# Enclosed end-of-line test station for battery modules

**Who needs it**
Module makers must check every finished module electrically before shipping, inside a running line and without exposing anyone to test voltage. An operator stands at the front, reads results, types and can stop the station.

**Volume and cost**
- 30 stations a year
- Aim: EUR 60,000 each, without instruments

**Module**
- 978 × 179 × 205 mm, 76 kg, 30 nF to its casing
- 13 cells at 72 mm pitch; two rows of 20 mm terminals, 123 mm apart
- Casing contact at each end: 484 mm from the middle, 15 mm below the terminals
- Later modules: rows 80 to 200 mm apart, up to 10 kg more contact equipment
- Every contact lands wholly on its terminal

**Tests**
- Insulation at 1,000 V DC, withstand at 2,800 V DC, voltage, resistance
- House our 19-inch computer and three instruments, 11 units high in all

**Line**
- Double-speed chains, 460 mm between strand centres, carrying surface 800 mm above the floor, about 20 m/min
- Loaded pallet up to 200 kg; one pallet supplied with each station
- Contacts made within 4 s of the pallet stopping

**Site**
- At most 2,100 mm along the line and 1,950 mm deep, guards shut
- Ducts at 2,800 mm must clear, guards open
- At most 1,400 kg with a loaded pallet; rolled into place, then fixed to the floor
- Floor up to 6 mm out of level
- 230 V single phase, 4 kW; air at 0.5 MPa

**Safety**
- Opening any guard, or reaching in where pallets pass, stops all drives
- Module below 60 V to its casing within 0.1 s of that
- Safety functions to ISO 13849-1, PL d

The designer's answer:

## What the module and the line ask for

Each module has 26 terminals and two casing points, so 28 spring probes touch it. At 5.4 N each they push back with 28 × 5.4 = 151 N. That is little. The heavy job is the pallet: 200 kg × 9.81 = 1,960 N.

A cell probe's tip is 8 mm wide and a terminal 20 mm, so a tip may be 6 mm off centre. Pallets arrive by chain and must be located again before contact.

## Main choices

| Question | Chosen | Alternative | Why it loses |
|---|---|---|---|
| What closes the gap of about 200 mm? | Short pallet lift, head comes down | Lift the pallet to fixed probes | Moves 1,960 N through 200 mm instead of about 490 N |
| Lift drive | Air cylinder | Servo and 10 mm screw | 2,530 N needs 4.5 N m, over three times the head's motor, for two positions only |
| What carries the head? | Four columns on the base | Two 40 × 40 × 3 tubes of the cabinet, 1,540 mm long | They sag 1.9 mm under 110 kg, and doors would shake the probes |
| Other row spacings | Two sliding probe bars | A probe plate per module | A new plate with 28 probes each time |
| Cabinet skins | Laser and press brake | Stamping | Even the commonest door is needed only 240 times a year; dies don't pay |

The cabinet is therefore only a guard. Its welded skeleton is lowered over a finished machine and needs no machined faces, which serves the cost aim.

## Stopping and locating the pallet

The pallet rides on a 10 mm steel skid that stays on the chains. Skid and load weigh 228 kg, so at 0.333 m/s the stop takes ½ × 228 × 0.333² = 12.6 J. Its damped lever gives 18.7 mm, which makes a mean force of 680 N. At its rated torque the chain drive adds 40 N m / 0.152 m = 264 N. Together they act 165 mm above the middle of the 100 × 15 stop arm: 156 N m, or 53 MPa of S235's 235 MPa, with 78 mm left beside the screw holes.

That 264 N also moves the load: 228 kg at an assumed resistance of 0.1 needs 224 N.

The lift has 50 mm of stroke: 30 to reach the pallet and 20 to raise it off the skid. Pallet load, about 43 kg of moving lift parts and the probes' 151 N come to 2,530 N. A 100 mm bore gives 3,930 N at 0.5 MPa; 80 mm would give 2,510 N, which is too little. Four 25 mm shafts in long ball bushings guide it. One round and one relieved pin enter hardened bushes in the pallet. They stand 300 and 260 mm from the middle, so a turned pallet doesn't seat.

## Bringing 28 probes down together

The moving head weighs about 40 kg. With 10 kg of extra equipment it needs 491 N. A 1.27 N m servo on a 10 mm lead gives 2π × 1.27 / 0.01 × 0.9 = 718 N. It has a brake, since a ball screw runs back. Two angular-contact bearings take the thrust, and four 25 mm shafts keep the head square.

Parked tips stand 198 mm over the raised module, so the 200 mm stroke presses them in by 2 mm. Limit switches trip at 202, stops act at 205, and the probes would go solid at 210.

The probe reaction bends the gantry plates by about 0.1 mm and the bridge by under 0.2 mm, against the 2 mm press.

Each bar rolls on two miniature rails and is clamped by one knob. The rails sit midway between two cell probes, which leaves 36 − 16 − 3.5 = 16.5 mm along the bar from a live thread to an earthed spacer.

## Keeping hands and voltage apart

All 16 doors and four hoods have safety switches with 60 N magnets. A light curtain covers each pallet opening and is muted by sensors in pairs. A trip drops both contactors, vents the air and releases the test relays. Check valves hold the lift. Two resting-shut relays earth cells and casing through 100 kΩ each, so the charge between them flows through both: 200 kΩ × 30 nF × ln(2,800/60) = 23 ms, plus relay time.

There is no guard locking. It would keep a door shut during a test, but the drives should have stopped and the voltage be gone before a hand arrives. Stopping times and distances must prove that to ISO 13855; where they don't, locks are needed.

## Materials and processes at 30 a year

| Pieces | Material | Process and what it asks |
|---|---|---|
| Base, columns, skeleton | S235 tube and bar | Sawn, drilled in jigs, welded; rivet nuts where a wall is too thin to tap |
| Pads, caps, gantry plates, bridge seats | S235 | Welded in 2 mm over size, then faced and reamed |
| Deck, drive plate | S235 | Laser cut from ground plate, so only seats and holes are machined |
| Doors, panels, hoods, roof | DC01, 1.5 mm | Laser cut, folded, powder coated; hood noses rolled |
| Electrical panel, rack sides | Galvanised DX51D | Laser cut, folded, no paint |
| Pallet, top plate, head carrier | 6061-T6 | Milled from plate; light where it moves |
| Guide shafts | C45 | Induction hardened and ground |
| Locating pins | 16MnCr5 | Turned, case hardened, ground |
| Probe bars | GPO-3 glass-polyester | Milled |
| Nest | Phenolic laminate | Milled |
| Panes, card cover | PC | Milled |

Cylinders, servo, gearmotor, screw, bushings, chains, probes, hinges, switchgear and instruments are bought.

## Cables that move and cables that don't

Probe leads, sensor leads and the head's earth run through an energy chain of eleven links beside the head. Motor and test cables have separate ducts on the front right column. Plugs on the head allow a changeover. Air tubes run from the panel's valves to both cylinders.

## Building and servicing

1. Weld, face and paint the base; fit feet and castors.
2. Fit deck, lift, conveyor and stop; align the pins with a pallet.
3. Bolt on columns and bridge, line them up, then dowel them.
4. Build the head, fit the bars and the energy chain.
5. Mount panel and rack.
6. Lower the skeleton over everything; add hoods, doors and covers.
7. Wire, then prove earth and interlocks.

In service a swing-up prop, locked by a plunger, holds the head at its top.

## Check against the brief

| Target | Verdict |
|---|---|
| 30 a year | Met: no piece made for the station needs a mould or a stamping die. The hollow chain rail needs a stock profile or an extrusion die |
| Operator in front | Met: monitor 1,660 mm, stop button 1,263 mm and open keyboard about 965 mm up |
| Tips wholly on terminals | Met for the cells: 2 mm play lengthwise and 1 mm across, plus under 0.2 mm at the pins, against 6 mm. Not yet shown for the casing with plain 4 mm tips: 2 + 2.2 = 4.2 mm, against 5 mm to the module's end, leaves 0.8 mm for the tolerances of module, probes and bars, still to be added up. An 8 mm tip would end only 1 mm inside it, and with full play overhang by about 1 mm |
| Rows 80 to 200 mm | Met: 59 to 223 mm; inward, the carriages meet after 32 mm each |
| 10 kg more equipment | Met: 491 N of 718 N |
| 200 kg pallet | Met: 2,530 N of 3,930 N; one pallet is included |
| Chains 460 apart, 800 high, 20 m/min | Met: 19.8 m/min |
| Contact in 4 s | 50/50 + 200/150 = 2.3 s at rated speeds; ramps to be tested |
| 1,000 V and 2,800 V | To be tested. Phenolic laminate tracks easily, and 16.5 mm is short for it, so the bars are of GPO-3 glass-polyester: it resists tracking, and IEC 60664-1 asks only 5 mm per kV of it, or 14 mm for 2,800 V. Bars must stay clean and dry |
| Voltage, resistance | 15 cell-meter channels serve 13 cells; accuracy to be tested |
| 11 rack units | Met in height: they end 509 mm up the 530 mm rack. They are drawn 300 mm deep behind their ears; the true depths must be asked of the buyer |
| 2,100 × 1,950 mm | Met: 1,896 over the floor brackets, 1,733 from stop button to rear lock |
| Under 2,800 mm, guards open | Met: about 2,525 mm with a hood up |
| 1,400 kg | To be weighed: estimated at 1,240 kg, but the drawn pieces add up to over 1,300 with the module, and a 200 kg pallet adds some 70. The sheets and flaps asked for below come on top, and under 30 kg is left: if they weigh more, the 20 mm deck needs openings |
| Rolled into place | Met: without a pallet, about 300 kg on each 750 kg castor. On an uneven floor two may have to carry all 1,200 kg, or 600 kg each, which would overload 500 kg castors |
| Floor 6 mm out | Met: bracket slots allow 12 mm up and 8 mm down; M12 anchors fix the brackets |
| 230 V, 4 kW; 0.5 MPa | Met: rated loads add up to about 1.9 kW; cylinders sized at 0.5 MPa |
| Drives stop, under 60 V in 0.1 s | 23 ms, which leaves 77 ms for the chained switches, safety relay and card relays; their response times must be summed, then tested. Missed while a passing pallet mutes a curtain: a hand beside the pallet or under the conveyor isn't seen, and stops nothing. Fixed sheets must close each opening under the line's conveyor, and hinged flaps with safety switches must fill it beside and over the load, so that a hand there stops the drives too. The buyer has to say how deep the line's conveyor hangs, and what gaps may stay has to be worked out to ISO 13857 |
| PL d | To be calculated for each safety function, the head's single brake included, then validated on the wired station |
| EUR 60,000 | Not costed: parts and hours must be priced before release; served by the air lift, the unmachined skeleton and folded skins |

One more weakness stays: the nest can't tell a module that is turned end for end. The test program isn't in the model yet: it must have the cell meters read polarity first, and refuse such a module.

The model that follows still lacks the sheets and flaps in its pallet openings, and its release waits for them.

design.py (build123d, millimetres) builds the pieces and their assembly, and ends with product, the parts list, where each made piece names the folder of its shop programs. Its other words: bodies: what moves as one, the first standing still; joins: how the copies of a body hold; joints: a tree, each at 0 in the pose drawn; stops: copies that meet at the end of a range; loops: pins that close a linkage; couples: gears, screws, belts and cables; followers: pushed along until they touch; cables: drawn only; order: each copy with the way it comes from, and how far; show: about six seconds of the product at work; stands: false if it is held, hung or bolted down; mounted: what a wall, door or bench holds; yearly: how many are made in a year; spec: the ratings, loads, sizes and flows of such a product; drives: what moves each axis; tools: tool points with their payload; tolerances: datums, sizes and fits that matter, by piece. Part 1 of 6:

FILE: design.py
"""Enclosed end-of-line test station for battery modules."""

import math
from collections import defaultdict
from contextlib import contextmanager

from build123d import *


# ---------------------------------------------------------------- sizes: cabinet
HEIGHT, SKIN, FRAME = 2300, 840, 810  # roof; skins and frame from the middle
PROUD = SKIN - FRAME
SHEET, DOOR_DEPTH, GAP = 1.5, 25, 3
CLEARANCE = {3: 3.4, 4: 4.5, 5: 5.5, 6: 6.6, 8: 9, 10: 11, 12: 13.5}
RIVET_NUT = {4: (6.1, 10), 5: (7.1, 11), 6: (9.1, 14), 8: (11.1, 16), 12: (16.1, 22)}  # hole and length, by thread
FACING = 2  # milled off each mounting pad after welding
DOWEL, DOWEL_IN, DOWEL_TIGHT, DOWEL_SLIP = (8, 30), 10, 7.98, 8.02  # ISO 2338: tight in the lower piece, sliding in the upper

# Base
SKIRT, BASE_W, BASE_H, BASE_WALL = 140, 120, 80, 5
BASE_TOP, BASE_Z = SKIRT + BASE_H, SKIRT + BASE_H / 2
BASE_MID, BASE_IN = FRAME - BASE_W / 2, FRAME - BASE_W
BEAM, BEAM_WALL, CROSS_Y = 80, 4, 470
LEG_X, LEG_Y, LEG_CAP, LEG_BOLT, LEG_DOWEL = 300, 220, (150, 100, 15 - FACING), 58, 30
FOOT_AT, FOOT_D, FOOT_NECK, FOOT_H, FOOT_SEAT = 730, 125, 54, 155, (70, 70, 20)  # wound right up, the feet set the station on its casters
CASTER_X, CASTER_Y, CASTER_BOLT, CASTER_PLATE, CASTER_TRAIL, CASTER_DROP, WHEEL_D, WHEEL_W = 555, 750, 35, (90, 6), 32, 75, 75, 40  # two may have to carry the whole station
ANCHOR_X, ANCHOR_Y, ANCHOR_W, ANCHOR_REACH, ANCHOR_T = 780, 570, 100, 168, 8
ANCHOR_NECK, ANCHOR_BEND, ANCHOR_H, ANCHOR_BOLT, LEVELLING = 118, 12, 215, 32, (-8, 12)

# Skeleton
POST, POST_WIDE, POST_WALL, SILL_T = 40, 80, 3, 6
POST_MID, POST_IN, CORNER_Y = FRAME - POST / 2, FRAME - POST, FRAME - POST_WIDE / 2
SILL_TOP, HEADER = BASE_TOP + SILL_T, 1935
SIDE_SILL_SCREWS, END_SILL_SCREWS = (-620, -340, 0, 340, 620), (-640, -200, 200, 640)
OPENING, MULLION_Y = 370, 385
WINDOW_POST, WINDOW_POST_OUT = (6, 40), 15  # flat bar behind the wide gaps of the side doors
FRONT_BAND, SIDE_BAND = (835, 880), (1195, 1235)
FRONT_RAIL = FRONT_BAND[0]
FRONT_BAND_SCREWS, SIDE_BAND_SCREWS, TRIM_SCREWS = (-650, -250, 250, 650), (-600, -200, 200, 600), (450, 1100, 1650)
TRIM_W, TRIM_WALL = 38, 2
CURTAIN, CURTAIN_Z, CURTAIN_SCREWS, CURTAIN_SETBACK = (20, 20), (222, 1222), (290, 1130), {-1: 45, 1: -16}  # past sill and rail; emitter, receiver
MUTING_OUTER, MUTING_INNER, MUTING_SCREWS, MUTING_EYE, BUSH_D, TAB_T = 112, 130, (-10, 10), 63, 9, 3
ROOF_RAIL_W, ROOF_RAIL_WALL, HOOD_LINE = 25, 2.5, 600
ROOF_RAIL_Z, ROOF_HALF = HEIGHT - POST / 2, FRAME - ROOF_RAIL_W
ROOF_SEAM, ROOF_DEPTH, ROOF_SCREW_IN = 290, POST, 60
ROOF_TRAY_W = ROOF_HALF - GAP / 2

# Doors: (from, to) along their wall and in height
DOOR_EDGE = FRAME - 2
LOWER_DOOR = (1.5, DOOR_EDGE), (SKIRT, FRONT_RAIL - GAP)
UPPER_DOOR = (19, DOOR_EDGE), (FRONT_BAND[1] + GAP, HEADER - GAP)
SIDE_DOOR_Z = SIDE_BAND[1] + GAP, HEADER - GAP
INNER_SIDE_DOOR, OUTER_SIDE_DOOR = (2, OPENING), (400, 768)
LOWER_HINGES, UPPER_HINGES, SIDE_HINGES = (300, 700), (1030, 1785), (1340, 1830)
PIVOT_IN, PIVOT_DEEP, HINGE_POST = 12, 8, 38  # hinge pin and post face from the door's edge
HINGE_SCREWS, DOOR_OPEN = (-15, 15), 90
SWITCH, SWITCH_SCREWS = (60, 20, 40), (-20, 20)
ARMATURE = 60, 18, 4
HOOD_ARMATURE, NOTCH_PLAY = POST + (SWITCH[1] + ARMATURE[1]) / 2, 0.1  # its top over a hood's lower edge, in a notch of the rib
GRIP_L, GRIP_DEEP, GRIP_WALL, GRIP_LAP, GRIP_U = 140, 10, 1.5, 5.5, 220  # finger notch in an upper door's flange and its clip-on grip
LAP_DEEP, LAP = DOOR_DEPTH + 1, 12  # the lower left leaf's lip behind the locked one
END_SWITCH, SIDE_SWITCHES = 80, (320, 450)
PANE, PANE_T, SIDE_WINDOW, PANE_SCREW_IN = (275, 415), 3, (230, 370, 30), 12
DARK_WINDOW, DARK_WINDOW_AT, DARK_T, DARK_LAP = (592, 680, 35), (407, 1405), 5, (40, 12)
DARK_STUDS = [(s * (DARK_WINDOW[0] / 2 + 24), v) for s in (-1, 1) for v in (-270, 0, 270)]
TAPE, STUD_COLLAR, WINDOW_COLLAR = (12, 3), 5, DARK_T + 2  # the foam tape is squeezed by a third
LOCK_AT, LOCK_CUT, LOCK_SCREW, LOCK_PIVOT = (53, 485), (26, 84), 51, 32

# Operator's place in the left front door
DESK_X, MONITOR, SCREEN, MONITOR_Z, VESA = -407, (524, 300, 40), (509, 286), 1660, 50  # 23 inch, 16 : 9
SCREEN_T, SCREEN_TAPE = 2, (8, 1)
FLAP_W, WHITE_FLAP, KEY_FLAP, WHITE_T = 470, (1217, 1471), (944, 1181), 5
FLAP_SLEEVE, COVER_SLEEVE = (4.3, 6, 11, 1.5), (3.2, 4.5, 7, 1)  # bore, outside, flange and its thickness
FLAP_HINGE_U, KEY_HINGE_U, FLAP_PULL_SCREW, WHITE_OPEN = 170, 190, 20, 120
TAG_U, TAG_W, TAG_Z = 174, 50, (921, 1015)  # the plate across the keyboard flap's lower edge
DESK_BOX, DESK_BOX_Z = (500, 90), (925, 1478)
HATCH, HATCH_Z, DESK_COVER, COVER_SCREW, KEY_CABLE_U = (450, 200), 1087, (480, 242), (180, 111), 140
HMI, HMI_AT, HMI_SCREW, BUTTONS_U, BUTTONS_Z = (260, 170), (-70, 1350), (140, 60), 150, (1290, 1350, 1410)
STOP_BUTTON_AT, BUTTON_HOLE = (-100, 1263), 22.3
KEYBOARD, KEY_PULL, KEY_PULL_CUT, KEY_PULL_Z = (350, 140, 16), (80, 28, 20), (72, 24), KEY_FLAP[1] - 21
STAY_U, STAY_Z = 205, 1150

# Side panels, cheeks and hoods
SIDE_PANEL = (OPENING, OUTER_SIDE_DOOR[1]), (SKIRT, SIDE_BAND[0] - GAP)
RETURN, SCREW_IN, ACCESS_D, PANEL_LIP = 36, 20, 14, 18
PANEL_SCREWS_Y = SIDE_PANEL[0][0] + SCREW_IN, SIDE_PANEL[0][1] - SCREW_IN
PANEL_SCREWS_Z = SIDE_PANEL[1][0] + SCREW_IN, SIDE_PANEL[1][1] - SCREW_IN
RECESS, RECESS_AT, RECESS_HOLE = (266, 370, 105), (553, 636), 40
AIR_AXIS, SHUT_OFF_U, REGULATOR_U, AIR_SWITCH_U = (22, 62), -88, 28, 79  # the air unit: height and depth of its ports, and its members along them
REGULATOR, BOWL, REGULATOR_KNOB, BONNET_H, SHUT_OFF = (50, -36, 24), (44, 81), (36, 38), 27, (30, 30)
AIR_BRACKET, AIR_SCREW, AIR_SWITCH = (12, 84, 12), 33, (28, 26, 62)
AIR_BRACKETS_U = [REGULATOR_U + s * (REGULATOR[0] + AIR_BRACKET[0]) / 2 for s in (-1, 1)]
AIR_SCREWS, AIR_OUTLET, GROMMET_D = [(u, AIR_AXIS[0] + s * AIR_SCREW) for u in AIR_BRACKETS_U for s in (-1, 1)], (108, AIR_AXIS[0]), 22
ISOLATOR_AT, ISOLATOR_CASE, ISOLATOR_SCREW, ISOLATOR_GLANDS = (-690, 950), (54, 54, 70), 32, (-14, 14)  # in the front right panel
NOSE, CHEEK_SEAM, CHEEK_SCREWS_Y, CHEEK_SLOT = 100, 1, (21, 580), (680, 2100, 195, 8)
HOOD_H, HOOD_W, HOOD_X, HOOD_OPEN, HOOD_SEAM = HEIGHT - HEADER, 806, 405, 80, NOSE + 15
HOOD_HINGE_U, RIB_U, RIB_T, RIB_W = 270, 355, 4, 25
HOOD_LIP = 20  # folded down behind the hinges, to carry them between the ribs
LIGHT, LIGHT_Z, PULL, PULL_CUT, PULL_Z = (562, 18), 2091, (120, 55, 22), (104, 40), 1985
BUTT_L, BUTT_LEAF, BUTT_T, BUTT_SCREWS, BUTT_SCREW_OUT = 50, 22, 7, (-15, 15), 14
HOOD_AXIS = -HOOD_LINE - 1.5, HEIGHT + BUTT_T
STRUT_FOOT, STRUT_HEAD = (-614, 2244), (-814, 2054)  # pins on frame and hood as (y, z)
STRUT_EYE, STRUT_TUBE = 20, 190
BRACKET_T, BRACKET_BEND, STRIP_T = {"monitor": 2, "reader": 6, "sensor": 6, "torque": 5, "chain": 4}, 9, 3

# ---------------------------------------------------------------- sizes: gantry and probe head
COLUMN, COLUMN_WALL, COLUMN_X, COLUMN_Y, COLUMN_TOP = 100, 5, 655, 490, 1422
COLUMN_FOOT, COLUMN_FOOT_BOLT, COLUMN_CAP, COLUMN_CAP_BOLT = (180, 180, 20 - FACING), 70, (160, 160, 15 - FACING), 65
PLATE_T = 20
GANTRY_T = PLATE_T - FACING
COUNTERBORE = 18, 11  # for an M10 cap screw, DIN 974
BRIDGE, RIB, BRIDGE_Z = (2 * COLUMN_X + COLUMN_CAP[0], 200, 15), (12, 20), COLUMN_TOP + GANTRY_T
BRIDGE_Y, RIB_TOP = (BRIDGE[1] - RIB[0]) / 2, BRIDGE_Z + BRIDGE[2] + RIB[1]
SERVO_OPENING, CABLE_SLOT = (260, 110, 80), (60, 110, 524)  # length, width and place along the bridge
SEAT, SEAT_BOLTS, SEAT_DOWEL = (760, 40, 40 - FACING), (-340, -120, 120, 340), 280
DRIVE_PLATE, DRIVE_TOP = (760, 480), RIB_TOP + SEAT[2] + PLATE_T
GUIDE_D, GUIDE_SEAT, BUSHING_D, BUSHING_L, BUSHING_FLANGE, BUSHING_PCD = 25, 4, 40, 112, 8, 51  # LMF25L bushing
BUSHING_SEAT_D, GUIDE_SEAT_D = BUSHING_D + 0.1, GUIDE_D + 0.2  # guides find their line before their screws are tightened
HEAD_GUIDE, HEAD_STROKE, SCREW_LEAD = (300, 195), 200, 10
HEAD_DOWN = 116
HEAD_TRIP, HEAD_SPARE = 2, 5  # past the stroke: limit switches, then stops, both short of where the probes go solid
COLLAR_T, DAMPER_T = 12, 10
HOUSING_PILOT, HOUSING_PCD, HOUSING_H, CAP_PCD, CAP_T = 90, 110, 94, 54, 8
SERVO_PILOT, SERVO_PCD, SERVO_L, SERVO_DROP, SERVO_PLUGS = 50, 70, 140, 5, (-60, -110)  # 60 mm servo flange
BEARING_D, BEARING_W, JOURNAL, SPACER_T, LOCKNUT_T = 35, 11, 15, 8, 8  # 7202
NUT_D, NUT_PCD = 36, 47  # SFU2010 ball nut
TOP_PLATE, TOP_PARKED, CARRIER, CARRIER_T = (680, 460), 1880, (1000, 460), 15
TOP_PLATE_Z = TOP_PARKED - HEAD_DOWN
PROP_AT, PROP_W, PROP_T, PROP_BLOCK, PROP_UP = (-170, -205), 30, 10, (50, 20, 60), 90
INDEX_R, INDEX_D, INDEX_STROKE = 30, 6, 9  # the plunger that locks the prop up and down
SENSOR_POST_Y, SOCKETS_X, CASING_SOCKET_X, HEAD_SENSORS_X, PLUG_H = 254, (170, 230), 280, (320, 355), 22
LINK, LINK_BORE, LINK_BEND = (35, 73, 46), (25, 57), 36  # energy chain: section and pitch, room inside, degrees a link
LINK_COUNT, LINK_RUN, LINK_CROWN = 11, 1, 4  # links in all, straight ones over the fixed end, and the pin that stays in the bend
LINK_END_BACK = 10  # degrees that the pivoting end brackets also give the other way
LOOP_X, LOOP_Y, LOOP_PIN_H, LOOP_END = 403, -285, 110, 46  # its moving leg, in front of drive plate and carrier
LOOP_FOOT, LOOP_ASIDE, LOOP_SCREWS = 32, 88, (-20, 20)  # the feet of its two brackets
HEAD_EARTH_AT = LOOP_X + 30, -200  # the carrier's earth screw
LOOP_SPAN = LINK[2] / math.sin(math.radians(LINK_BEND / 2))
READER_AT, READER, READER_END, READER_FLANGE = (-505, 270, 1002), (105, 42, 62), -75, (8, 46, 65)  # code reader: middle of its screws, case, left end and flange
READER_LENS, READER_BLOCK, READER_PLUGS = (5, 30, 8), (13, 32), (20, 45)  # place, diameter and length of the lens; connector block; depths of its plugs
READER_SCREWS, ARM_W, ARM_X, ARM_KNEE, ARM_SCREWS = (-13, 13), 50, -600, (1285, 1380), (34, 58)

# ---------------------------------------------------------------- sizes: conveyor, lift and pallet
TRANSFER, DECK, DECK_TOP = 800, (800, 660), 630
PITCH, TEETH, ROLLER_D, RUNNER_D, RUN_LINKS, CHAIN_Y = 38.1, 10, 30, 20, 22, 230  # double-speed chain
PITCH_R = PITCH / 2 / math.sin(math.pi / TEETH)
SHAFT_X, SHAFT_Z, SHAFT_D = RUN_LINKS * PITCH / 2, TRANSFER - ROLLER_D / 2 - PITCH_R, 25
RAIL, RAIL_L, RAIL_LIP, RAIL_SLOT, RAIL_SCREWS = (60, 85), 676, 20, 30, (-300, -100, 100, 300)
RAIL_TOP = TRANSFER - ROLLER_D
WALL_Y, WALL_T, WALL_L, WALL_SCREWS = CHAIN_Y + RAIL[0] / 2, 12, 980, (-380, -150, 150, 380)
FLANGE_BOLT, FLANGE_T, JACK_X, JACK_BLOCK = 49.5, 13, -350, (16, 24, 50)
KEY, KEY_SEAT, SPROCKET_KEY_Y, GEARBOX_Y, GEARBOX_W = (8, 7, 28), 4, 218, -335, 80  # DIN 6885 key
GEARBOX_BOLT, TORQUE_SCREWS = 35, [(335, -300), (365, -300)]
CONVEY, FEED = 400, (1 + ROLLER_D / RUNNER_D) * PITCH * TEETH / 360  # mm a degree: the small rollers run on the rail and turn the large ones
LIFT_STROKE, LIFT_RAISE, LIFT_PLATE, LIFT_GUIDE = 50, 20, (700, 320), (220, 110)
LIFT_PAD, LIFT_PAD_AT, LIFT_PIN_X, LIFT_PIN_D = (40, 15), (310, 120), (-300, 260), 16  # unequal, so that a turned pallet doesn't seat
CYLINDER, CYLINDER_BOLT, CYLINDER_BOSS, ROD_SHOULDER, ROD_THREAD = (110, 138 + LIFT_STROKE), 44.5, (55, 38), 51, 40  # ISO 15552, bore 100, rod M20 x 1.5
CYLINDER_PORTS, CYLINDER_SWITCHES = (25, CYLINDER[1] - 25), (65, 65 + LIFT_STROKE)
DIAMOND = 4, 16, 1  # across, height and root radius of the relieved pin's flats
PIN_FILLET, PIN_LEAD = 0.8, 1  # under a pin's shoulder, and at the mouth of its hole
SKID, SKID_T, SKID_WINDOW, SKID_PIN_AT, SKID_PIN_D = (1240, 518), 10, (800, 360), [(-500, -190), (460, 190)], 20
DATA_TAG, DATA_TAG_AT = (10, 4.5), (0, 195, 0)  # over the tag reader
PALLET_SENSOR_GAP, TAG_READER_GAP = 8, 3  # from their faces to the skid
PALLET, PALLET_Z = (1420, 520), TRANSFER + SKID_T
PALLET_TOP = PALLET_Z + PLATE_T
LIFT_TOP = PALLET_Z - (LIFT_STROKE - LIFT_RAISE) - LIFT_PAD[1]
EYE_AT, BUMPER, BUMPER_AT, BUMPER_SCREW = (618, 218), (55, 100, 16), (688, 200), 30
STAND, STAND_X, STAND_SCREWS, STAND_PAD_Z, STAND_PAD_SCREW = (20, 330, 160), 570, (-130, 0, 130), 120, 50
NEST, NEST_DEEP, NEST_SCREW, SLEEVE = (1040, 230, 15), 6, (400, 103), (8, 9)
NEST_PLAY, NEST_LEAD, NEST_LEAD_ANGLE, PAD, PAD_PLAY, PAD_LEAD = (2.5, 1), 5, 30, (160, 50), 2, (10, 20)  # play a side, and lead-ins for the module
STOP_STROKE, STOP_ROD, STOP_ARM, STOP_ARM_SCREWS, STOP_BOLT = 25, 32, (320, 675, 100, 15), (340, 380), 36
STOP_BODY, STOP_PORTS, STOP_LEVER, STOP_LEAN, STOP_ROLLER = (64, 70), (20, 56), 45, 12, 12  # the lever gives from one lean to the other
STOP_X = SKID[0] / 2 + STOP_ROLLER / 2 - STOP_LEVER * math.sin(math.radians(STOP_LEAN))

# Module and probes
MODULE, CELLS, CELL_PITCH, TERMINAL_Y = (978, 179, 205), 13, 72, 61.5
CELL_X = [(k - CELLS // 2) * CELL_PITCH for k in range(CELLS)]
CASING_X, CASING_DROP = 484, 15  # an end plate of the module, and how far its top lies under the terminals
PROBE_X = [CASING_X, *CELL_X]
MODULE_Z = PALLET_TOP + NEST[2] - NEST_DEEP
PROBE_PRESS, PROBE_TRAVEL, PROBE_REACH, PROBE_THREAD, PROBE_TAIL, FUSE_H = 2, 12, 42, (7, 0.75), (20, 26), 27
WAY, WAY_PITCH, CARRIAGE, CARRIAGE_SCREW, BAR_SPACER = (15, 310, 10), 40, (32, 58.8, 16), 12.5, 22  # MGN15H ball rail
WAY_X = CELL_X[-1] - CELL_PITCH // 2  # midway between two live probes, since spacers and screws are earthed
BAR, BAR_SETTING, HANGER, HANGER_X, TONGUE = (1000, 36, 15), 50, (30, 36, CARRIAGE[2] + BAR_SPACER), 108, 10
BAR_Z = MODULE_Z + MODULE[2] + LIFT_RAISE + HEAD_STROKE - HEAD_DOWN - PROBE_PRESS + PROBE_REACH
CARRIER_Z = BAR_Z + BAR[2] + HANGER[2]

# ---------------------------------------------------------------- sizes: electrics
PANEL, PANEL_Z, PANEL_T, PANEL_SCREW_V = (1380, 520), 550, 2, 220
DIN_L, DIN_V, DUCT_V, DIN_SCREWS = 800, (125, -85), (220, 30, -205), (-390, 0, 390)
CARD, CARD_U, CARD_HOLE, CARD_LIFT, COVER_LIFT, COVER_T = (430, 196, 2), 540, (208, 91), 20, 25, 3
CARD_COLUMNS = [36 * k - 128 for k in range(10)]  # eight channels between two earthing relays
RELAY_X, DUMP_X = CARD_COLUMNS[1:-1], (CARD_COLUMNS[0], CARD_COLUMNS[-1])
RELAY_Y, RELAY_TERMINAL_Y, CARD_INPUT_X, CARD_SUPPLY_AT = -15, {1: 62, -1: -58}, -205, (-196, -47)
CARD_SLOT, CARD_SLOTS = (26, 2), [(x, RELAY_Y + y) for x in CARD_COLUMNS for y in (-18.5, 18.5)]  # between each coil and its contacts
TERMINAL_H, CLINCH_HOLE, FUSE_Y, FUSE_SPAN, FUSE_PEG = 9, 6.4, 29, 22.5, 2.7
DUCT_SLOTS = [12.5 * k for k in range(-30, 31)]
TRUNK, TRUNK_L, TRUNK_Z, TRUNK_Y, LEG_TRUNK_Z = 40, 2 * LEG_Y + 40, 1110, 25, 250  # ducts up the front right column and along the right legs
VALVES_AT, VALVE_SCREW, GLAND_U, EARTH_AT = (-500, 0), 55, 420, (-560, -170)
DUMP_VALVE, DUMP_VALVE_AT, DUMP_VALVE_SCREWS = (50, 88, 60), (-612, 0), [(17, 52), (17, -52)]
FRAME_STUDS, HOOD_STUD_U = [(-420, -CROSS_Y, BASE_TOP), (-430, -POST_MID, SILL_TOP)], 120  # earth of base and skeleton, and of each hood
RACK_X, RACK_W, RACK_Y, RACK_H, RACK_T, RACK_FLANGE = 290, 510, (400, 740), 530, 3, 30
RACK_UNIT, RACK_EARS, RACK_HOLE_X, RACK_FIRST = 44.45, 482.6, 232.5, BASE_TOP + 20  # IEC 60297
RACK_FEET_X, RACK_FEET_Y = (RACK_X - 237, RACK_X + 237), (CROSS_Y, 712)
RACK_UNITS = {"Computer": (0, 4), "Withstand tester": (4, 3), "Resistance meter": (7, 2), "Multimeter": (9, 2)}  # first unit, units

X, Y, Z = Vector(1, 0, 0), Vector(0, 1, 0), Vector(0, 0, 1)
CUT, ON_BASE = Mode.SUBTRACT, (Align.CENTER, Align.CENTER, Align.MIN)
SIGNS = (-1, 1)


# ---------------------------------------------------------------- features
def mid(span):
    return (span[0] + span[1]) / 2


def size(span):
    return span[1] - span[0]


def corners(x, y, z=0):
    return [(i * x, j * y, z) for i in SIGNS for j in SIGNS]


def lifted(points, z):
    return [(p[0], p[1], z) for p in points]


def on_circle(pcd, z=0, about=(0, 0)):
    """Four places on a pitch circle, at 45 degrees to the axes."""
    return [(about[0] + x, about[1] + y, z) for x, y, _ in corners(pcd / 8**0.5, pcd / 8**0.5)]


def at(point, z=Z, x=None):
    return Plane(Vector(point), x_dir=x, z_dir=z).location


def rods(d, points, way, length, mode=Mode.ADD):
    with Locations(*[at(p, way) for p in points]):
        Cylinder(d / 2, length, align=ON_BASE, mode=mode)


def holes(d, points, way, depth):
    """Holes from each point along a way; a tapped one is at its major diameter."""
    rods(d, points, way, depth, CUT)


NUTS = {}  # each piece's rivet nuts: thread, places on its outside, way in


def nut_holes(name, wall):
    for d, points, way in NUTS[name]:
        holes(RIVET_NUT[d][0], points, way, wall)


def mirrored_nuts(name):
    return [(d, [(-x, y, z) for x, y, z in points], Vector(-way.X, way.Y, way.Z)) for d, points, way in NUTS[name]]


def block(x, y, z, mode=Mode.ADD):
    """A box between limits; a single number is a size about the middle."""
    x, y, z = (s if isinstance(s, tuple) else (-s / 2, s / 2) for s in (x, y, z))
    with Locations((mid(x), mid(y), mid(z))):
        Box(abs(size(x)), abs(size(y)), abs(size(z)), mode=mode)


def oblong(w, h, r=0, places=((0, 0),), plane=Plane.XY):
    with BuildSketch(plane) as sketch:
        with Locations(*places):
            RectangleRounded(w, h, r) if r else Rectangle(w, h)
    return sketch.sketch


def outline(points, plane=Plane.XY):
    with BuildSketch(plane) as sketch:
        with BuildLine():
            Polyline(*points, close=True)
        make_face()
    return sketch.sketch


def turned(points, mode=Mode.ADD):
    """Revolves an outline of (radius, z) about Z."""
    revolve(outline(points, Plane.XZ), Axis.Z, mode=mode)


def window(w, h, r=0, place=(0, 0), depth=SHEET):
    extrude(oblong(w, h, r, [place]), -depth, mode=CUT)


def tube(axis, w, h, wall, span):
    """Square tube along an axis, w along the next axis and h along the one after."""
    with BuildSketch({"X": Plane.YZ, "Y": Plane.ZX, "Z": Plane.XY}[axis].offset(span[0])) as sketch:
        RectangleRounded(w, h, 1.5 * wall)
        RectangleRounded(w - 2 * wall, h - 2 * wall, 0.5 * wall, mode=CUT)
    extrude(sketch.sketch, size(span))


def fold(a, b, legs, t=SHEET):
    """A flange on the edge a to b of a sheet that lies under z = 0, to the left of that edge.
    Each leg is (angle, straight length) or (angle, length, inside radius); a positive angle folds down."""
    a, b = Vector(a), Vector(b)
    along = (b - a).normalized()
    sides, ahead = [Vector(0, 0), Vector(0, -t)], X
    with BuildSketch(Plane(b, x_dir=along.cross(Z), z_dir=-along)) as sketch:
        with BuildLine():
            Line(*sides)
            for angle, length, *radius in legs:
                inner, outer = sides[::-1] if angle > 0 else sides
                centre = inner + (inner - outer).normalized() * (radius[0] if radius else t)
                ahead = ahead.rotate(Axis.Z, -angle)
                for k, start in enumerate(sides):
                    half, end = (centre + (start - centre).rotate(Axis.Z, -angle * f) for f in (0.5, 1))
                    ThreePointArc(start, half, end)
                    sides[k] = end + ahead * length
                    Line(end, sides[k])
            Line(*sides)
        make_face()
    extrude(sketch.sketch, (b - a).length, dir=-along)


def lip(depth, t=SHEET):
    return [(90, depth - 2 * t)]


def returned_lip():
    return [(90, PROUD - 4 * SHEET), (90, RETURN - 2 * SHEET)]


def tray(w, h, ends, sides=None, right=None):
    """A folded tray with its face on z = 0: ends are the flanges at top and bottom, sides those left and right."""
    x, y = w / 2 - 2 * SHEET, h / 2 - 2 * SHEET
    extrude(oblong(2 * x, 2 * y), -SHEET)
    for s, side in zip(SIGNS, (sides, right or sides)):
        fold((-s * x, -s * y), (s * x, -s * y), ends)
        fold((s * x, -s * y), (s * x, s * y), side or ends)


def mirrored(make, plane=Plane.YZ):
    with BuildPart() as piece:
        mirror(make(), plane)
    return piece.part


# ---------------------------------------------------------------- base
NUTS["Base side"] = [
    (8, [(POST_MID - BASE_MID, y, BASE_H / 2) for y in SIDE_SILL_SCREWS], -Z),
    (12, [(BASE_W / 2, s * ANCHOR_Y + k * ANCHOR_BOLT, 0) for s in SIGNS for k in SIGNS], -X),
    (6, [(BASE_W / 2, s * y, PANEL_SCREWS_Z[0] - BASE_Z) for s in SIGNS for y in PANEL_SCREWS_Y], -X),
]


def make_base_side():
    with BuildPart() as piece:
        tube("Y", BASE_H, BASE_W, BASE_WALL, (-FRAME, FRAME))
        nut_holes("Base side", BASE_WALL)
        holes(22, [(FOOT_AT - BASE_MID, s * FOOT_AT, -BASE_H / 2) for s in SIGNS], Z, BASE_WALL)
    return piece.part


NUTS["Base front"] = [
    (8, [(x, BASE_MID - POST_MID, BASE_H / 2) for x in END_SILL_SCREWS], -Z),
    (8, [(s * CASTER_X + x, BASE_MID - CASTER_Y + y, -BASE_H / 2) for s in SIGNS for x, y, _ in corners(CASTER_BOLT, CASTER_BOLT)], Z),
]


def make_base_front():
    with BuildPart() as piece:
        tube("X", BASE_W, BASE_H, BASE_WALL, (-BASE_IN, BASE_IN))
        nut_holes("Base front", BASE_WALL)
    return piece.part


NUTS["Base rear"] = [*NUTS["Base front"], (8, [(-x, BASE_MID - RACK_FEET_Y[1], BASE_H / 2) for x in RACK_FEET_X], -Z)]


def make_base_rear():
    with BuildPart() as piece:
        tube("X", BASE_W, BASE_H, BASE_WALL, (-BASE_IN, BASE_IN))
        nut_holes("Base rear", BASE_WALL)
    return piece.part


NUTS["Cross member"] = [(8, [(x, 0, BEAM / 2) for x in RACK_FEET_X], -Z)]


def make_cross_member():
    with BuildPart() as piece:
        tube("X", BEAM, BEAM, BEAM_WALL, (-BASE_IN, BASE_IN))
        nut_holes("Cross member", BEAM_WALL)  # in the front one they stay empty, as vents
    return piece.part


def make_sleeper():
    with BuildPart() as piece:
        tube("Y", BEAM, BEAM, BEAM_WALL, (BEAM / 2 - CROSS_Y, CROSS_Y - BEAM / 2))
        holes(6.6, [(0, 0, -BEAM / 2)], Z, BEAM_WALL)  # vent
    return piece.part


NUTS["Leg"] = [(4, [(s * BEAM / 2, 0, LEG_TRUNK_Z - BASE_TOP)], -s * X) for s in SIGNS]
PAD_DOWELS = [(0, s * COLUMN_FOOT_BOLT, 0) for s in SIGNS]


def make_leg():
    with BuildPart() as piece:
        tube("Z", BEAM, BEAM, BEAM_WALL, (0, DECK_TOP - PLATE_T - LEG_CAP[2] - BASE_TOP))
        nut_holes("Leg", BEAM_WALL)  # in the left ones they stay empty, as vents
    return piece.part


def make_leg_cap():
    with BuildPart() as piece:
        extrude(oblong(*LEG_CAP[:2], 8), LEG_CAP[2])
        holes(CLEARANCE[10], [(s * LEG_BOLT, 0, 0) for s in SIGNS], Z, LEG_CAP[2])
        holes(DOWEL_TIGHT, [(LEG_BOLT, LEG_DOWEL, 0)], Z, LEG_CAP[2])
    return piece.part


def make_column_pad():
    with BuildPart() as piece:
        extrude(oblong(*COLUMN_FOOT[:2], 5), COLUMN_FOOT[2])
        holes(12, corners(COLUMN_FOOT_BOLT, COLUMN_FOOT_BOLT), Z, COLUMN_FOOT[2])
        holes(DOWEL_TIGHT, PAD_DOWELS, Z, COLUMN_FOOT[2])
    return piece.part


def make_foot_seat():
    with BuildPart() as piece:
        extrude(oblong(*FOOT_SEAT[:2], 8), -FOOT_SEAT[2])
        holes(20, [(0, 0, 0)], -Z, FOOT_SEAT[2])
    return piece.part


def make_levelling_foot():
    with BuildPart() as piece:
        r = FOOT_D / 2
        turned([(0, 0), (r - 2, 0), (r, 2), (r, 18), (r - 3, 21), (18, 42), (0, 42)])
        with BuildSketch(Plane.XY.offset(42)):
            RegularPolygon(15, 6, major_radius=False)
        extrude(amount=FOOT_NECK - 42)
        rods(20, [(0, 0, FOOT_NECK)], Z, FOOT_H - FOOT_NECK)
    return piece.part


def make_caster_fork():  # its swivel is drawn fixed
    w, t = CASTER_PLATE
    with BuildPart() as piece:
        extrude(oblong(w, w, 6), -t)
        rods(60, [(0, 0, -t)], -Z, 14)
        cheek = [(24, -11), (24, -18), (10 - CASTER_TRAIL, -CASTER_DROP - 10), (-10 - CASTER_TRAIL, -CASTER_DROP - 6), (-10 - CASTER_TRAIL, -CASTER_DROP + 8), (-20, -11)]
        for y in (WHEEL_W / 2 + 0.2, -WHEEL_W / 2 - 4.2):
            extrude(outline(cheek, Plane.XZ.offset(-y)), 4, dir=Y)
        rods(12, [(-CASTER_TRAIL, -WHEEL_W / 2 - 5.5, -CASTER_DROP)], Y, WHEEL_W + 11)
        holes(CLEARANCE[8], corners(CASTER_BOLT, CASTER_BOLT), -Z, t)
    return piece.part


def make_caster_wheel():
    with BuildPart() as piece:
        r, w = WHEEL_D / 2, WHEEL_W / 2
        half = [(6.05, w), (12, w), (13, w - 4), (r - 11, w - 4), (r - 10, w), (r - 2, w), (r, w - 2)]
        turned(half + [(x, -z) for x, z in half[::-1]])
    return piece.part


def make_anchor_foot():
    with BuildPart() as piece:
        with BuildSketch():
            with Locations((ANCHOR_REACH / 2, 0)):
                Rectangle(ANCHOR_REACH, ANCHOR_W)
            with Locations(*[(ANCHOR_REACH, s * 28) for s in SIGNS]):
                SlotOverall(110, 14, mode=CUT)  # for M12 floor anchors
        extrude(amount=ANCHOR_T)
    return piece.part


def make_anchor_upright():
    with BuildPart() as piece:
        block(ANCHOR_W, (ANCHOR_T, ANCHOR_NECK), (0, ANCHOR_T))
    return piece.part


def make_anchor_head():
    """Bolted to the base's side through slots once the station is level, and folded in under it to meet the upright."""
    bend = ANCHOR_NECK + ANCHOR_T + ANCHOR_BEND
    with BuildPart() as piece:
        block(ANCHOR_W, (bend, ANCHOR_H), (-ANCHOR_T, 0))
        fold((-ANCHOR_W / 2, bend), (ANCHOR_W / 2, bend), [(90, 44, ANCHOR_BEND)], ANCHOR_T)
        with BuildSketch(), Locations(*[(s * ANCHOR_BOLT, BASE_Z + mid(LEVELLING)) for s in SIGNS]):
            SlotCenterToCenter(size(LEVELLING), CLEARANCE[12], rotation=90)
        extrude(amount=-ANCHOR_T, mode=CUT)
    return piece.part


def make_anchor_gusset():
    with BuildPart() as piece:
        extrude(outline([(5, 0), (84, 0), (84, 4), (4, 104), (0, 104), (0, 5)]), ANCHOR_T, dir=Z)
    return piece.part


# ---------------------------------------------------------------- skeleton; posts have their heights from the floor
def pairs(places, offsets):
    return [p + k for p in places for k in offsets]


def far_wall_holes(d, points, way, wall):
    """Across a tube: the near wall lets a screw's head and the key through, and the head bears on the far one."""
    holes(CLEARANCE[d], points, way, POST)
    holes(2 * d + 1, points, way, wall)


def make_side_sill():
    with BuildPart() as piece:
        extrude(oblong(POST, 2 * FRAME), SILL_T)
        holes(CLEARANCE[8], [(0, y, 0) for y in SIDE_SILL_SCREWS], Z, SILL_T)
    return piece.part


def make_end_sill():
    with BuildPart() as piece:
        extrude(oblong(2 * POST_IN, POST), SILL_T)
        holes(CLEARANCE[8], [(x, 0, 0) for x in END_SILL_SCREWS], Z, SILL_T)
    return piece.part


NUTS["Corner post right"] = [
    (5, [(-POST / 2, CORNER_Y - POST_MID, z) for z in pairs(LOWER_HINGES + UPPER_HINGES, HINGE_SCREWS)], X),
    (5, [(0, POST_WIDE / 2, z) for z in pairs(SIDE_HINGES, HINGE_SCREWS)], -Y),
    (6, [(POST / 2, CORNER_Y - PANEL_SCREWS_Y[1], PANEL_SCREWS_Z[1])], -X),
]


def make_corner_post_right():
    """The front right post, and turned round the rear left one."""
    with BuildPart() as piece:
        tube("Z", POST, POST_WIDE, POST_WALL, (SILL_TOP, HEADER))
        nut_holes("Corner post right", POST_WALL)
        far_wall_holes(5, [(-POST / 2, CORNER_Y - FRAME + TRIM_W / 2, z) for z in TRIM_SCREWS], X, POST_WALL)
    return piece.part


NUTS["Corner post left"] = mirrored_nuts("Corner post right")


def make_corner_post_left():
    return mirrored(make_corner_post_right)


NUTS["Opening post"] = [(6, [(POST / 2, 0, PANEL_SCREWS_Z[1])], -X), (5, [(-POST / 2, 0, z) for z in CURTAIN_SCREWS], X)]


def make_opening_post():
    with BuildPart() as piece:
        tube("Z", POST, POST, POST_WALL, (SILL_TOP, SIDE_BAND[0]))
        nut_holes("Opening post", POST_WALL)
    return piece.part


def vented_post(span):
    with BuildPart() as piece:
        tube("Z", POST, POST, POST_WALL, span)
        holes(4.5, [(-POST / 2, 0, span[0] + 40)], X, POST_WALL)
    return piece.part


def make_window_post():
    with BuildPart() as piece:
        block(*WINDOW_POST, (SIDE_BAND[1], HEADER))
    return piece.part


def make_lower_end_post():
    return vented_post((SILL_TOP, FRONT_RAIL))


def make_upper_end_post():
    return vented_post((FRONT_RAIL + POST, HEADER))


def make_roof_post():
    return vented_post((HEADER + POST, HEIGHT - POST))


NUTS["Hinge post"] = [(5, [(0, s * POST_WIDE / 2, z) for z in pairs(SIDE_HINGES, HINGE_SCREWS)], -s * Y) for s in SIGNS]


def make_hinge_post():
    with BuildPart() as piece:
        tube("Z", POST, POST_WIDE, POST_WALL, (SIDE_BAND[1], HEADER))
        nut_holes("Hinge post", POST_WALL)
    return piece.part


def make_mullion():
    with BuildPart() as piece:
        tube("Z", PROUD, PROUD, TRIM_WALL, UPPER_DOOR[1])
    return piece.part


NUTS["Side rail"] = [
    (4, [(0, y, -POST / 2) for y in pairs((-MUTING_OUTER, MUTING_OUTER), MUTING_SCREWS)], Z),
    (4, [(x, s * MUTING_INNER, POST / 2) for s in SIGNS for x in MUTING_SCREWS], -Z),
]


def make_side_rail():
    with BuildPart() as piece:
        tube("Y", POST, POST, POST_WALL, (POST_WIDE - FRAME, FRAME - POST_WIDE))
        far_wall_holes(5, [(-POST / 2, y, 0) for y in SIDE_BAND_SCREWS], X, POST_WALL)
        nut_holes("Side rail", POST_WALL)
        holes(BUSH_D, [(0, s * (MUTING_OUTER + MUTING_EYE), -POST / 2) for s in SIGNS], Z, POST)  # for the outer muting sensors' cables
    return piece.part


NUTS["End rail"] = [(4, [(x, 0, -POST / 2) for x in pairs((-END_SWITCH, END_SWITCH), SWITCH_SCREWS)], Z)]


def make_end_rail():
    with BuildPart() as piece:
        tube("X", POST, POST, POST_WALL, (-POST_IN, POST_IN))
        far_wall_holes(5, [(x, POST / 2, 0) for x in FRONT_BAND_SCREWS], -Y, POST_WALL)
        nut_holes("End rail", POST_WALL)
    return piece.part


NUTS["Side header"] = [
    (6, [(POST / 2, s * y, 0) for s in SIGNS for y in CHEEK_SCREWS_Y], -X),
    (4, [(0, s * y, -POST / 2) for s in SIGNS for y in pairs(SIDE_SWITCHES, SWITCH_SCREWS)], Z),
]


def make_side_header():
    with BuildPart() as piece:
        tube("Y", POST, POST, POST_WALL, (-FRAME, FRAME))
        nut_holes("Side header", POST_WALL)
    return piece.part


NUTS["End header"] = [
    (4, [(s * x, 0, -POST / 2) for s in SIGNS for x in pairs([END_SWITCH], SWITCH_SCREWS)], Z),
    (4, [(s * x, 0, POST / 2) for s in SIGNS for x in pairs([HOOD_X - RIB_U], SWITCH_SCREWS)], -Z),
]


def make_end_header():
    with BuildPart() as piece:
        tube("X", POST, POST, POST_WALL, (-POST_IN, POST_IN))
        nut_holes("End header", POST_WALL)
    return piece.part


ROOF_TRAYS = [(-HOOD_LINE + ROOF_RAIL_W + 1, -ROOF_SEAM - 1), (1 - ROOF_SEAM, ROOF_SEAM - 1), (ROOF_SEAM + 1, HOOD_LINE - ROOF_RAIL_W - 1)]
ROOF_SCREWS_Y = [y for a, b in ROOF_TRAYS for y in (a + ROOF_SCREW_IN, b - ROOF_SCREW_IN)]
HOOD_HINGES_X = pairs((-HOOD_X, HOOD_X), (-HOOD_HINGE_U, HOOD_HINGE_U))


NUTS["Roof rail"] = [
    (6, [(ROOF_RAIL_W / 2, s * y, 0) for s in SIGNS for y in CHEEK_SCREWS_Y], -X),
    (5, [(-ROOF_RAIL_W / 2, y, 0) for y in ROOF_SCREWS_Y], X),
]


def make_roof_rail():
    with BuildPart() as piece:
        tube("Y", POST, ROOF_RAIL_W, ROOF_RAIL_WALL, (-HOOD_LINE, HOOD_LINE))
        nut_holes("Roof rail", ROOF_RAIL_WALL)
    return piece.part


def make_hood_rail():
    with BuildPart() as piece:
        tube("X", ROOF_RAIL_W, POST, ROOF_RAIL_WALL, (-ROOF_HALF, ROOF_HALF))
        far_wall_holes(4, [(x, 0, -POST / 2) for x in pairs(HOOD_HINGES_X, BUTT_SCREWS)], Z, ROOF_RAIL_WALL)
    return piece.part


def make_ridge_beam():
    """Under the roof's seam; the trays stand on it."""
    with BuildPart() as piece:
        tube("Y", POST, POST, POST_WALL, (-HOOD_LINE, HOOD_LINE))
    return piece.part


def make_strut_lug():
    """Hangs under the hood rail; the strut's pin is the origin."""
    back, top = -HOOD_LINE + ROOF_RAIL_W - 4 - STRUT_FOOT[0], HEIGHT - POST - STRUT_FOOT[1]
    with BuildPart() as piece:
        with BuildSketch() as sketch:
            Polygon((-12, -12), (12, -12), (back, 4), (back, top), (-12, top), align=None)
            fillet(sketch.vertices().group_by(Axis.Y)[0], 8)
        extrude(amount=RIB_T)
        holes(6, [(0, 0, 0)], Z, RIB_T)
    return piece.part


NUTS["Corner trim"] = [(5, [(-PROUD / 2, 0, z) for z in TRIM_SCREWS], X)]


def make_corner_trim():
    with BuildPart() as piece:
        tube("Z", PROUD, TRIM_W, TRIM_WALL, (SKIRT, HEADER - GAP))
        nut_holes("Corner trim", TRIM_WALL)
    return piece.part


NUTS["End band"] = [(5, [(x, PROUD / 2, FRONT_RAIL + POST / 2 - mid(FRONT_BAND)) for x in FRONT_BAND_SCREWS], -Y)]


def make_end_band():
    with BuildPart() as piece:
        tube("X", PROUD, size(FRONT_BAND), TRIM_WALL, (-DOOR_EDGE, DOOR_EDGE))
        nut_holes("End band", TRIM_WALL)
    return piece.part


NUTS["Side band"] = [(5, [(-PROUD / 2, y, 0) for y in SIDE_BAND_SCREWS], X)]


def make_side_band():
    with BuildPart() as piece:
        tube("Y", size(SIDE_BAND), PROUD, TRIM_WALL, (-POST_IN, POST_IN))
        nut_holes("Side band", TRIM_WALL)
    return piece.part


# ---------------------------------------------------------------- skins: seen from outside, face on z = 0, y up
def make_roof_tray_middle():
    return roof_tray(size(ROOF_TRAYS[1]))


def make_roof_tray_end():
    return roof_tray(size(ROOF_TRAYS[0]))


def roof_tray(length):
    with BuildPart() as piece:
        tray(ROOF_TRAY_W, length, lip(ROOF_DEPTH))
        for s in SIGNS:
            holes(CLEARANCE[5], [(s * ROOF_TRAY_W / 2, k * (length / 2 - ROOF_SCREW_IN), -POST / 2) for k in SIGNS], -s * X, SHEET)
    return piece.part


def ring(bore, outside, thickness):
    with BuildPart() as piece:
        turned([(bore / 2, 0), (outside / 2, 0), (outside / 2, thickness), (bore / 2, thickness)])
    return piece.part


def make_roof_shim():
    """Picked to fill the seam that the frame leaves."""
    return ring(5.3, 15, GAP)


def plain_door(door):
    with BuildPart() as piece:
        tray(size(door[0]), size(door[1]), lip(DOOR_DEPTH))
    return piece.part


def on_door(door, point, side=1):
    """A point of the wall, from the middle of the door on that side."""
    return point[0] - side * mid(door[0]), point[1] - mid(door[1])


def make_lower_door():
    """Its inner edge is joggled, so that the locked leaf holds it shut."""
    with BuildPart() as piece:
        tray(*map(size, LOWER_DOOR), lip(DOOR_DEPTH), right=[(90, LAP_DEEP - 3 * SHEET), (-90, LAP)])
    return piece.part


def make_lock_door():
    u, v = on_door(LOWER_DOOR, LOCK_AT)
    with BuildPart() as piece:
        add(plain_door(LOWER_DOOR))
        window(*LOCK_CUT, 2, (u, v))
        holes(CLEARANCE[4], [(u, v + s * LOCK_SCREW, 0) for s in SIGNS], -Z, SHEET)
    return piece.part


def grip_notch(place):
    """Room for fingers in a flange; the place is on the flange's outside, with x along it and y outward."""
    with Locations(place), Locations((0, -SHEET / 2, -DOOR_DEPTH)):
        Box(GRIP_L, 2 * SHEET, DOOR_DEPTH - GRIP_DEEP, align=ON_BASE, mode=CUT)


SIDE_GRIP = Pos(size(INNER_SIDE_DOOR) / 2, 0, 0) * Rot(0, 0, -90)  # in the wide gap between two side doors
TOP_GRIPS = {s: Pos(*on_door(UPPER_DOOR, (s * GRIP_U, UPPER_DOOR[1][1]), s), 0) for s in SIGNS}  # free once the hood is up


def make_door_grip():
    """Clips over the edge of a finger notch."""
    with BuildPart() as piece:
        block(GRIP_L - 2, (-SHEET - GRIP_WALL, GRIP_WALL), (-GRIP_DEEP - 2, GRIP_LAP - GRIP_DEEP))
        fillet(piece.edges().filter_by(Axis.X).group_by(Axis.Z)[0], 2)
        block(GRIP_L, (-SHEET, 0), (-GRIP_DEEP, 0), CUT)
    return piece.part


def make_rear_door():
    return mirrored(make_window_door)


def make_window_door():
    with BuildPart() as piece:
        add(plain_door(UPPER_DOOR))
        window(*DARK_WINDOW, on_door(UPPER_DOOR, DARK_WINDOW_AT))
        grip_notch(TOP_GRIPS[1])
    return piece.part

def make_dark_window():
    """Hangs on the studs' collars, with room to expand."""
    with BuildPart() as piece:
        extrude(oblong(DARK_WINDOW[0] + 2 * DARK_LAP[0], DARK_WINDOW[1] + 2 * DARK_LAP[1], 10), -DARK_T)
        holes(13, [(u, v, 0) for u, v in DARK_STUDS], -Z, DARK_T)
    return piece.part


def make_foam_tape():
    with BuildPart() as piece:
        extrude(oblong(TAPE[0], DARK_WINDOW[1] - 10), TAPE[1])
    return piece.part


def make_window_strip():
    with BuildPart() as piece:
        extrude(oblong(44, DARK_WINDOW[1], 4), -STRIP_T)
        holes(CLEARANCE[4], [(0, v, 0) for u, v in DARK_STUDS if u > 0], -Z, STRIP_T)
    return piece.part


STUD_THREAD = 9


def collared_stud(collar):
    with BuildPart() as piece:
        turned([(0, 0), (5, 0), (5, collar), (2, collar), (2, collar + STUD_THREAD), (0, collar + STUD_THREAD)])
    return piece.part


def make_weld_stud():
    """Takes an earth strap or one of the flap's stays."""
    return collared_stud(STUD_COLLAR)


def make_window_stud():
    return collared_stud(WINDOW_COLLAR)


def make_operator_door():
    def spot(u, z):
        return on_door(UPPER_DOOR, (u, z), -1)

    with BuildPart() as piece:
        add(plain_door(UPPER_DOOR))
        window(MONITOR[0] + 2, MONITOR[1] + 2, 2, spot(DESK_X, MONITOR_Z))
        for flap in (WHITE_FLAP, KEY_FLAP):
            window(FLAP_W + 4, size(flap) + 4, 1, spot(DESK_X, mid(flap)))
        holes(CLEARANCE[4], [spot(DESK_X + u, WHITE_FLAP[1] + 1 + BUTT_SCREW_OUT) for u in pairs((-FLAP_HINGE_U, FLAP_HINGE_U), BUTT_SCREWS)], -Z, SHEET)
        holes(BUTTON_HOLE, [spot(*STOP_BUTTON_AT)], -Z, SHEET)
        grip_notch(TOP_GRIPS[-1])
    return piece.part


NUTS["Desk box"] = [(4, [(u, v + HATCH_Z - mid(DESK_BOX_Z), 0) for u, v, _ in corners(*COVER_SCREW)], -Z)]


def make_desk_box():
    """Stands behind the flaps, turned so that its rim meets the door."""
    with BuildPart() as piece:
        tray(DESK_BOX[0], size(DESK_BOX_Z), lip(DESK_BOX[1]))
        window(*HMI, 2, (-HMI_AT[0], HMI_AT[1] - mid(DESK_BOX_Z)))
        holes(CLEARANCE[4], [(u - HMI_AT[0], v + HMI_AT[1] - mid(DESK_BOX_Z), 0) for u, v, _ in corners(*HMI_SCREW)], -Z, SHEET)
        holes(BUTTON_HOLE, [(-BUTTONS_U, z - mid(DESK_BOX_Z), 0) for z in BUTTONS_Z], -Z, SHEET)
        window(*HATCH, 10, (0, HATCH_Z - mid(DESK_BOX_Z)))  # for tools, under the desk cover
        nut_holes("Desk box", SHEET)
    return piece.part


def make_desk_cover():
    """Screwed on from inside the cabinet: no hand gets from the keyboard to the machine."""
    with BuildPart() as piece:
        extrude(oblong(*DESK_COVER, 8), -SHEET)
        holes(CLEARANCE[4], corners(*COVER_SCREW), -Z, SHEET)
        holes(GROMMET_D, [(-KEY_CABLE_U, 0, 0)], -Z, SHEET)
    return piece.part


NUTS["Flap hinge rail"] = [(5, [(u, POST / 2, 0) for u in pairs((-KEY_HINGE_U, KEY_HINGE_U), HINGE_SCREWS)], -Y)]
NUTS["Flap catch rail"] = [(4, [(u, -POST / 2, 0) for u in SWITCH_SCREWS], Y)]


def desk_rail(name):
    with BuildPart() as piece:
        tube("X", POST, POST, POST_WALL, (SHEET - DESK_BOX[0] / 2, DESK_BOX[0] / 2 - SHEET))
        nut_holes(name, POST_WALL)
    return piece.part


def make_flap_hinge_rail():
    return desk_rail("Flap hinge rail")


def make_flap_catch_rail():
    return desk_rail("Flap catch rail")


def make_monitor_bracket():
    top, low, t = MONITOR[1] / 2 + 5, DESK_BOX_Z[1] - MONITOR_Z, BRACKET_T["monitor"]
    with BuildPart() as piece:
        extrude(oblong(210, top - low, 0, [(0, (top + low) / 2)]), -t)
        fold((105, top), (-105, top), [(-90, MONITOR[2] - SHEET - 3 * t), (90, 24)], t)
        holes(CLEARANCE[4], corners(VESA, VESA), -Z, t)  # VESA 100
    return piece.part


def make_monitor():
    with BuildPart() as piece:
        extrude(oblong(*MONITOR[:2], 2), -MONITOR[2])
        window(SCREEN[0] + 1, SCREEN[1] + 1, depth=SCREEN_T + SCREEN_TAPE[1])
        holes(4, corners(VESA, VESA, -MONITOR[2]), Z, 10)
    return piece.part


def make_screen():
    with BuildPart() as piece:
        extrude(oblong(*SCREEN), -SCREEN_T)
    return piece.part


def make_screen_tape():
    """Lets glass and case expand each in its own way."""
    w, t = SCREEN_TAPE
    with BuildPart() as piece:
        extrude(oblong(*SCREEN), -t)
        window(SCREEN[0] - 2 * w, SCREEN[1] - 2 * w, depth=t)
    return piece.part


def flanged_sleeve(sizes, length):
    """Takes a screw's preload off the plastic round it; z = 0 lies under its flange."""
    bore, outside, flange, t = sizes
    with BuildPart() as piece:
        turned([(bore / 2, -length), (outside / 2, -length), (outside / 2, 0), (flange / 2, 0), (flange / 2, t), (bore / 2, t)])
    return piece.part


def make_flap_sleeve():
    return flanged_sleeve(FLAP_SLEEVE, WHITE_T)


def make_white_flap():
    h, d = size(WHITE_FLAP), FLAP_SLEEVE[1] + 0.2
    with BuildPart() as piece:
        extrude(oblong(FLAP_W, h, 2), -WHITE_T)
        holes(d, [(u, h / 2 + 1 - BUTT_SCREW_OUT, 0) for u in pairs((-FLAP_HINGE_U, FLAP_HINGE_U), BUTT_SCREWS)], -Z, WHITE_T)
        holes(d, [(s * FLAP_PULL_SCREW, 12 - h / 2, 0) for s in SIGNS], -Z, WHITE_T)
    return piece.part


def make_flap_handle():
    """Its plate laps over the flap's lower edge and shuts against the door."""
    with BuildPart() as piece:
        block(62, (-20, 7), (0, 7))
        with BuildSketch(Plane.XZ.offset(8)):
            with Locations((0, 7)):
                Circle(25)
                Circle(15, mode=CUT)
                Rectangle(50, 25, align=(Align.CENTER, Align.MAX), mode=CUT)
        extrude(amount=8)
        holes(4, [(s * FLAP_PULL_SCREW, 0, 0) for s in SIGNS], Z, 6)
    return piece.part


def make_keyboard_flap():
    with BuildPart() as piece:
        tray(FLAP_W, size(KEY_FLAP), lip(DOOR_DEPTH))
        window(*KEY_PULL_CUT, 1, (0, KEY_PULL_Z - mid(KEY_FLAP)))
    return piece.part


def tag(span):
    """What lies of the small plate between two heights."""
    with BuildPart() as piece:
        extrude(oblong(TAG_W, size(TAG_Z), 8, [(0, mid(TAG_Z))]), SHEET)
        block(TAG_W, span, (0, SHEET), Mode.INTERSECT)
    return piece.part


def make_flap_tag():
    return tag((KEY_FLAP[0] + 2 * SHEET, TAG_Z[1]))


def make_door_tag():
    return tag((TAG_Z[0], KEY_FLAP[0] - 2))


def make_keyboard():
    w, h, t = KEYBOARD
    with BuildPart() as piece:
        extrude(oblong(w, h, 6), t - 4)
        with BuildSketch(Plane.XY.offset(t - 4)):
            with Locations((-38, 0)), GridLocations(21, 24, 12, 5):
                Rectangle(18, 20)
            with Locations((130, 0)):
                Rectangle(64, 70)
        extrude(amount=3)
    return piece.part


def recessed_pull(w, h, deep, cut, wall, grip):
    """A cup with a flange that overhangs it by grip; barbs on its long walls catch behind the sheet."""
    a, b = cut[0] - 0.4, cut[1] - 0.4
    with BuildPart() as piece:
        extrude(oblong(w, h, 4), 2.5)
        extrude(oblong(a, b, 1.5), -deep)
        for s in SIGNS:
            extrude(outline([(s * (b / 2 - 1), -SHEET - 0.05), (s * (b / 2 + 0.7), -SHEET - 0.05), (s * (b / 2 - 1), -9)], Plane.YZ), 12, both=True)
        block(a - 2 * wall, b - 2 * wall, (1.5 - deep, 0), CUT)
        block(a - 2 * wall, (wall - b / 2, b / 2 - wall - grip), (0, 2.5), CUT)
    return piece.part


def make_hood_pull():
    return recessed_pull(*PULL, PULL_CUT, 1.5, 10)


def make_flap_pull():
    return recessed_pull(*KEY_PULL, KEY_PULL_CUT, 1, 2.5)


def make_stop_button():
    with BuildPart() as piece:
        turned([(0, -50), (11, -50), (11, 0), (45, 0), (45, 8), (41, 14), (30, 14), (27, 6), (12, 6), (12, 20), (22, 22), (22, 32), (17, 38), (0, 40)])
        with PolarLocations(38, 4, 45), Locations((0, 0, 6)):  # notches in the guard ring
            Box(24, 8, 8, align=ON_BASE, mode=CUT)
    return piece.part


def make_push_button():
    with BuildPart() as piece:
        turned([(0, -45), (11, -45), (11, 0), (15, 0), (15, 8), (12, 10), (11, 12), (0, 12)])
    return piece.part


def make_button_nut():
    with BuildPart() as piece:
        with BuildSketch():
            RegularPolygon(14, 8, major_radius=False)
            Circle(11, mode=CUT)
        extrude(amount=6)
    return piece.part


def make_touch_panel():
    with BuildPart() as piece:
        extrude(oblong(HMI[0] + 40, HMI[1] + 20, 5), 9)
        extrude(oblong(HMI[0] - 1, HMI[1] - 1, 3), -35)
        block(HMI[0] - 30, HMI[1] - 30, (8, 9), CUT)
        holes(4, corners(*HMI_SCREW), Z, 6)
    return piece.part


def make_side_door():
    with BuildPart() as piece:
        add(plain_door((INNER_SIDE_DOOR, SIDE_DOOR_Z)))
        window(*SIDE_WINDOW)
        holes(CLEARANCE[3], PANE_SCREWS, -Z, SHEET)
        grip_notch(SIDE_GRIP)
    return piece.part


PANE_SCREWS = corners(PANE[0] / 2 - PANE_SCREW_IN, PANE[1] / 2 - PANE_SCREW_IN)


def make_side_pane():
    with BuildPart() as piece:
        extrude(oblong(*PANE, 8), PANE_T)
        holes(4.5, PANE_SCREWS, Z, PANE_T)
    return piece.part


def make_side_panel():
    """The panel right of an opening; the same one serves on the left."""
    w, h = map(size, SIDE_PANEL)
    screws = corners(w / 2 - SCREW_IN, h / 2 - SCREW_IN)
    with BuildPart() as piece:
        tray(w, h, lip(PANEL_LIP), returned_lip())
        holes(CLEARANCE[6], screws, -Z, PROUD)
        holes(ACCESS_D, screws, -Z, SHEET)
        holes(26, [on_door(SIDE_PANEL, (ANCHOR_Y + s * ANCHOR_BOLT, BASE_Z)) for s in SIGNS], -Z, SHEET)
    return piece.part


def make_air_panel():
    with BuildPart() as piece:
        add(make_side_panel())
        window(*RECESS[:2], 1, on_door(SIDE_PANEL, RECESS_AT))
    return piece.part
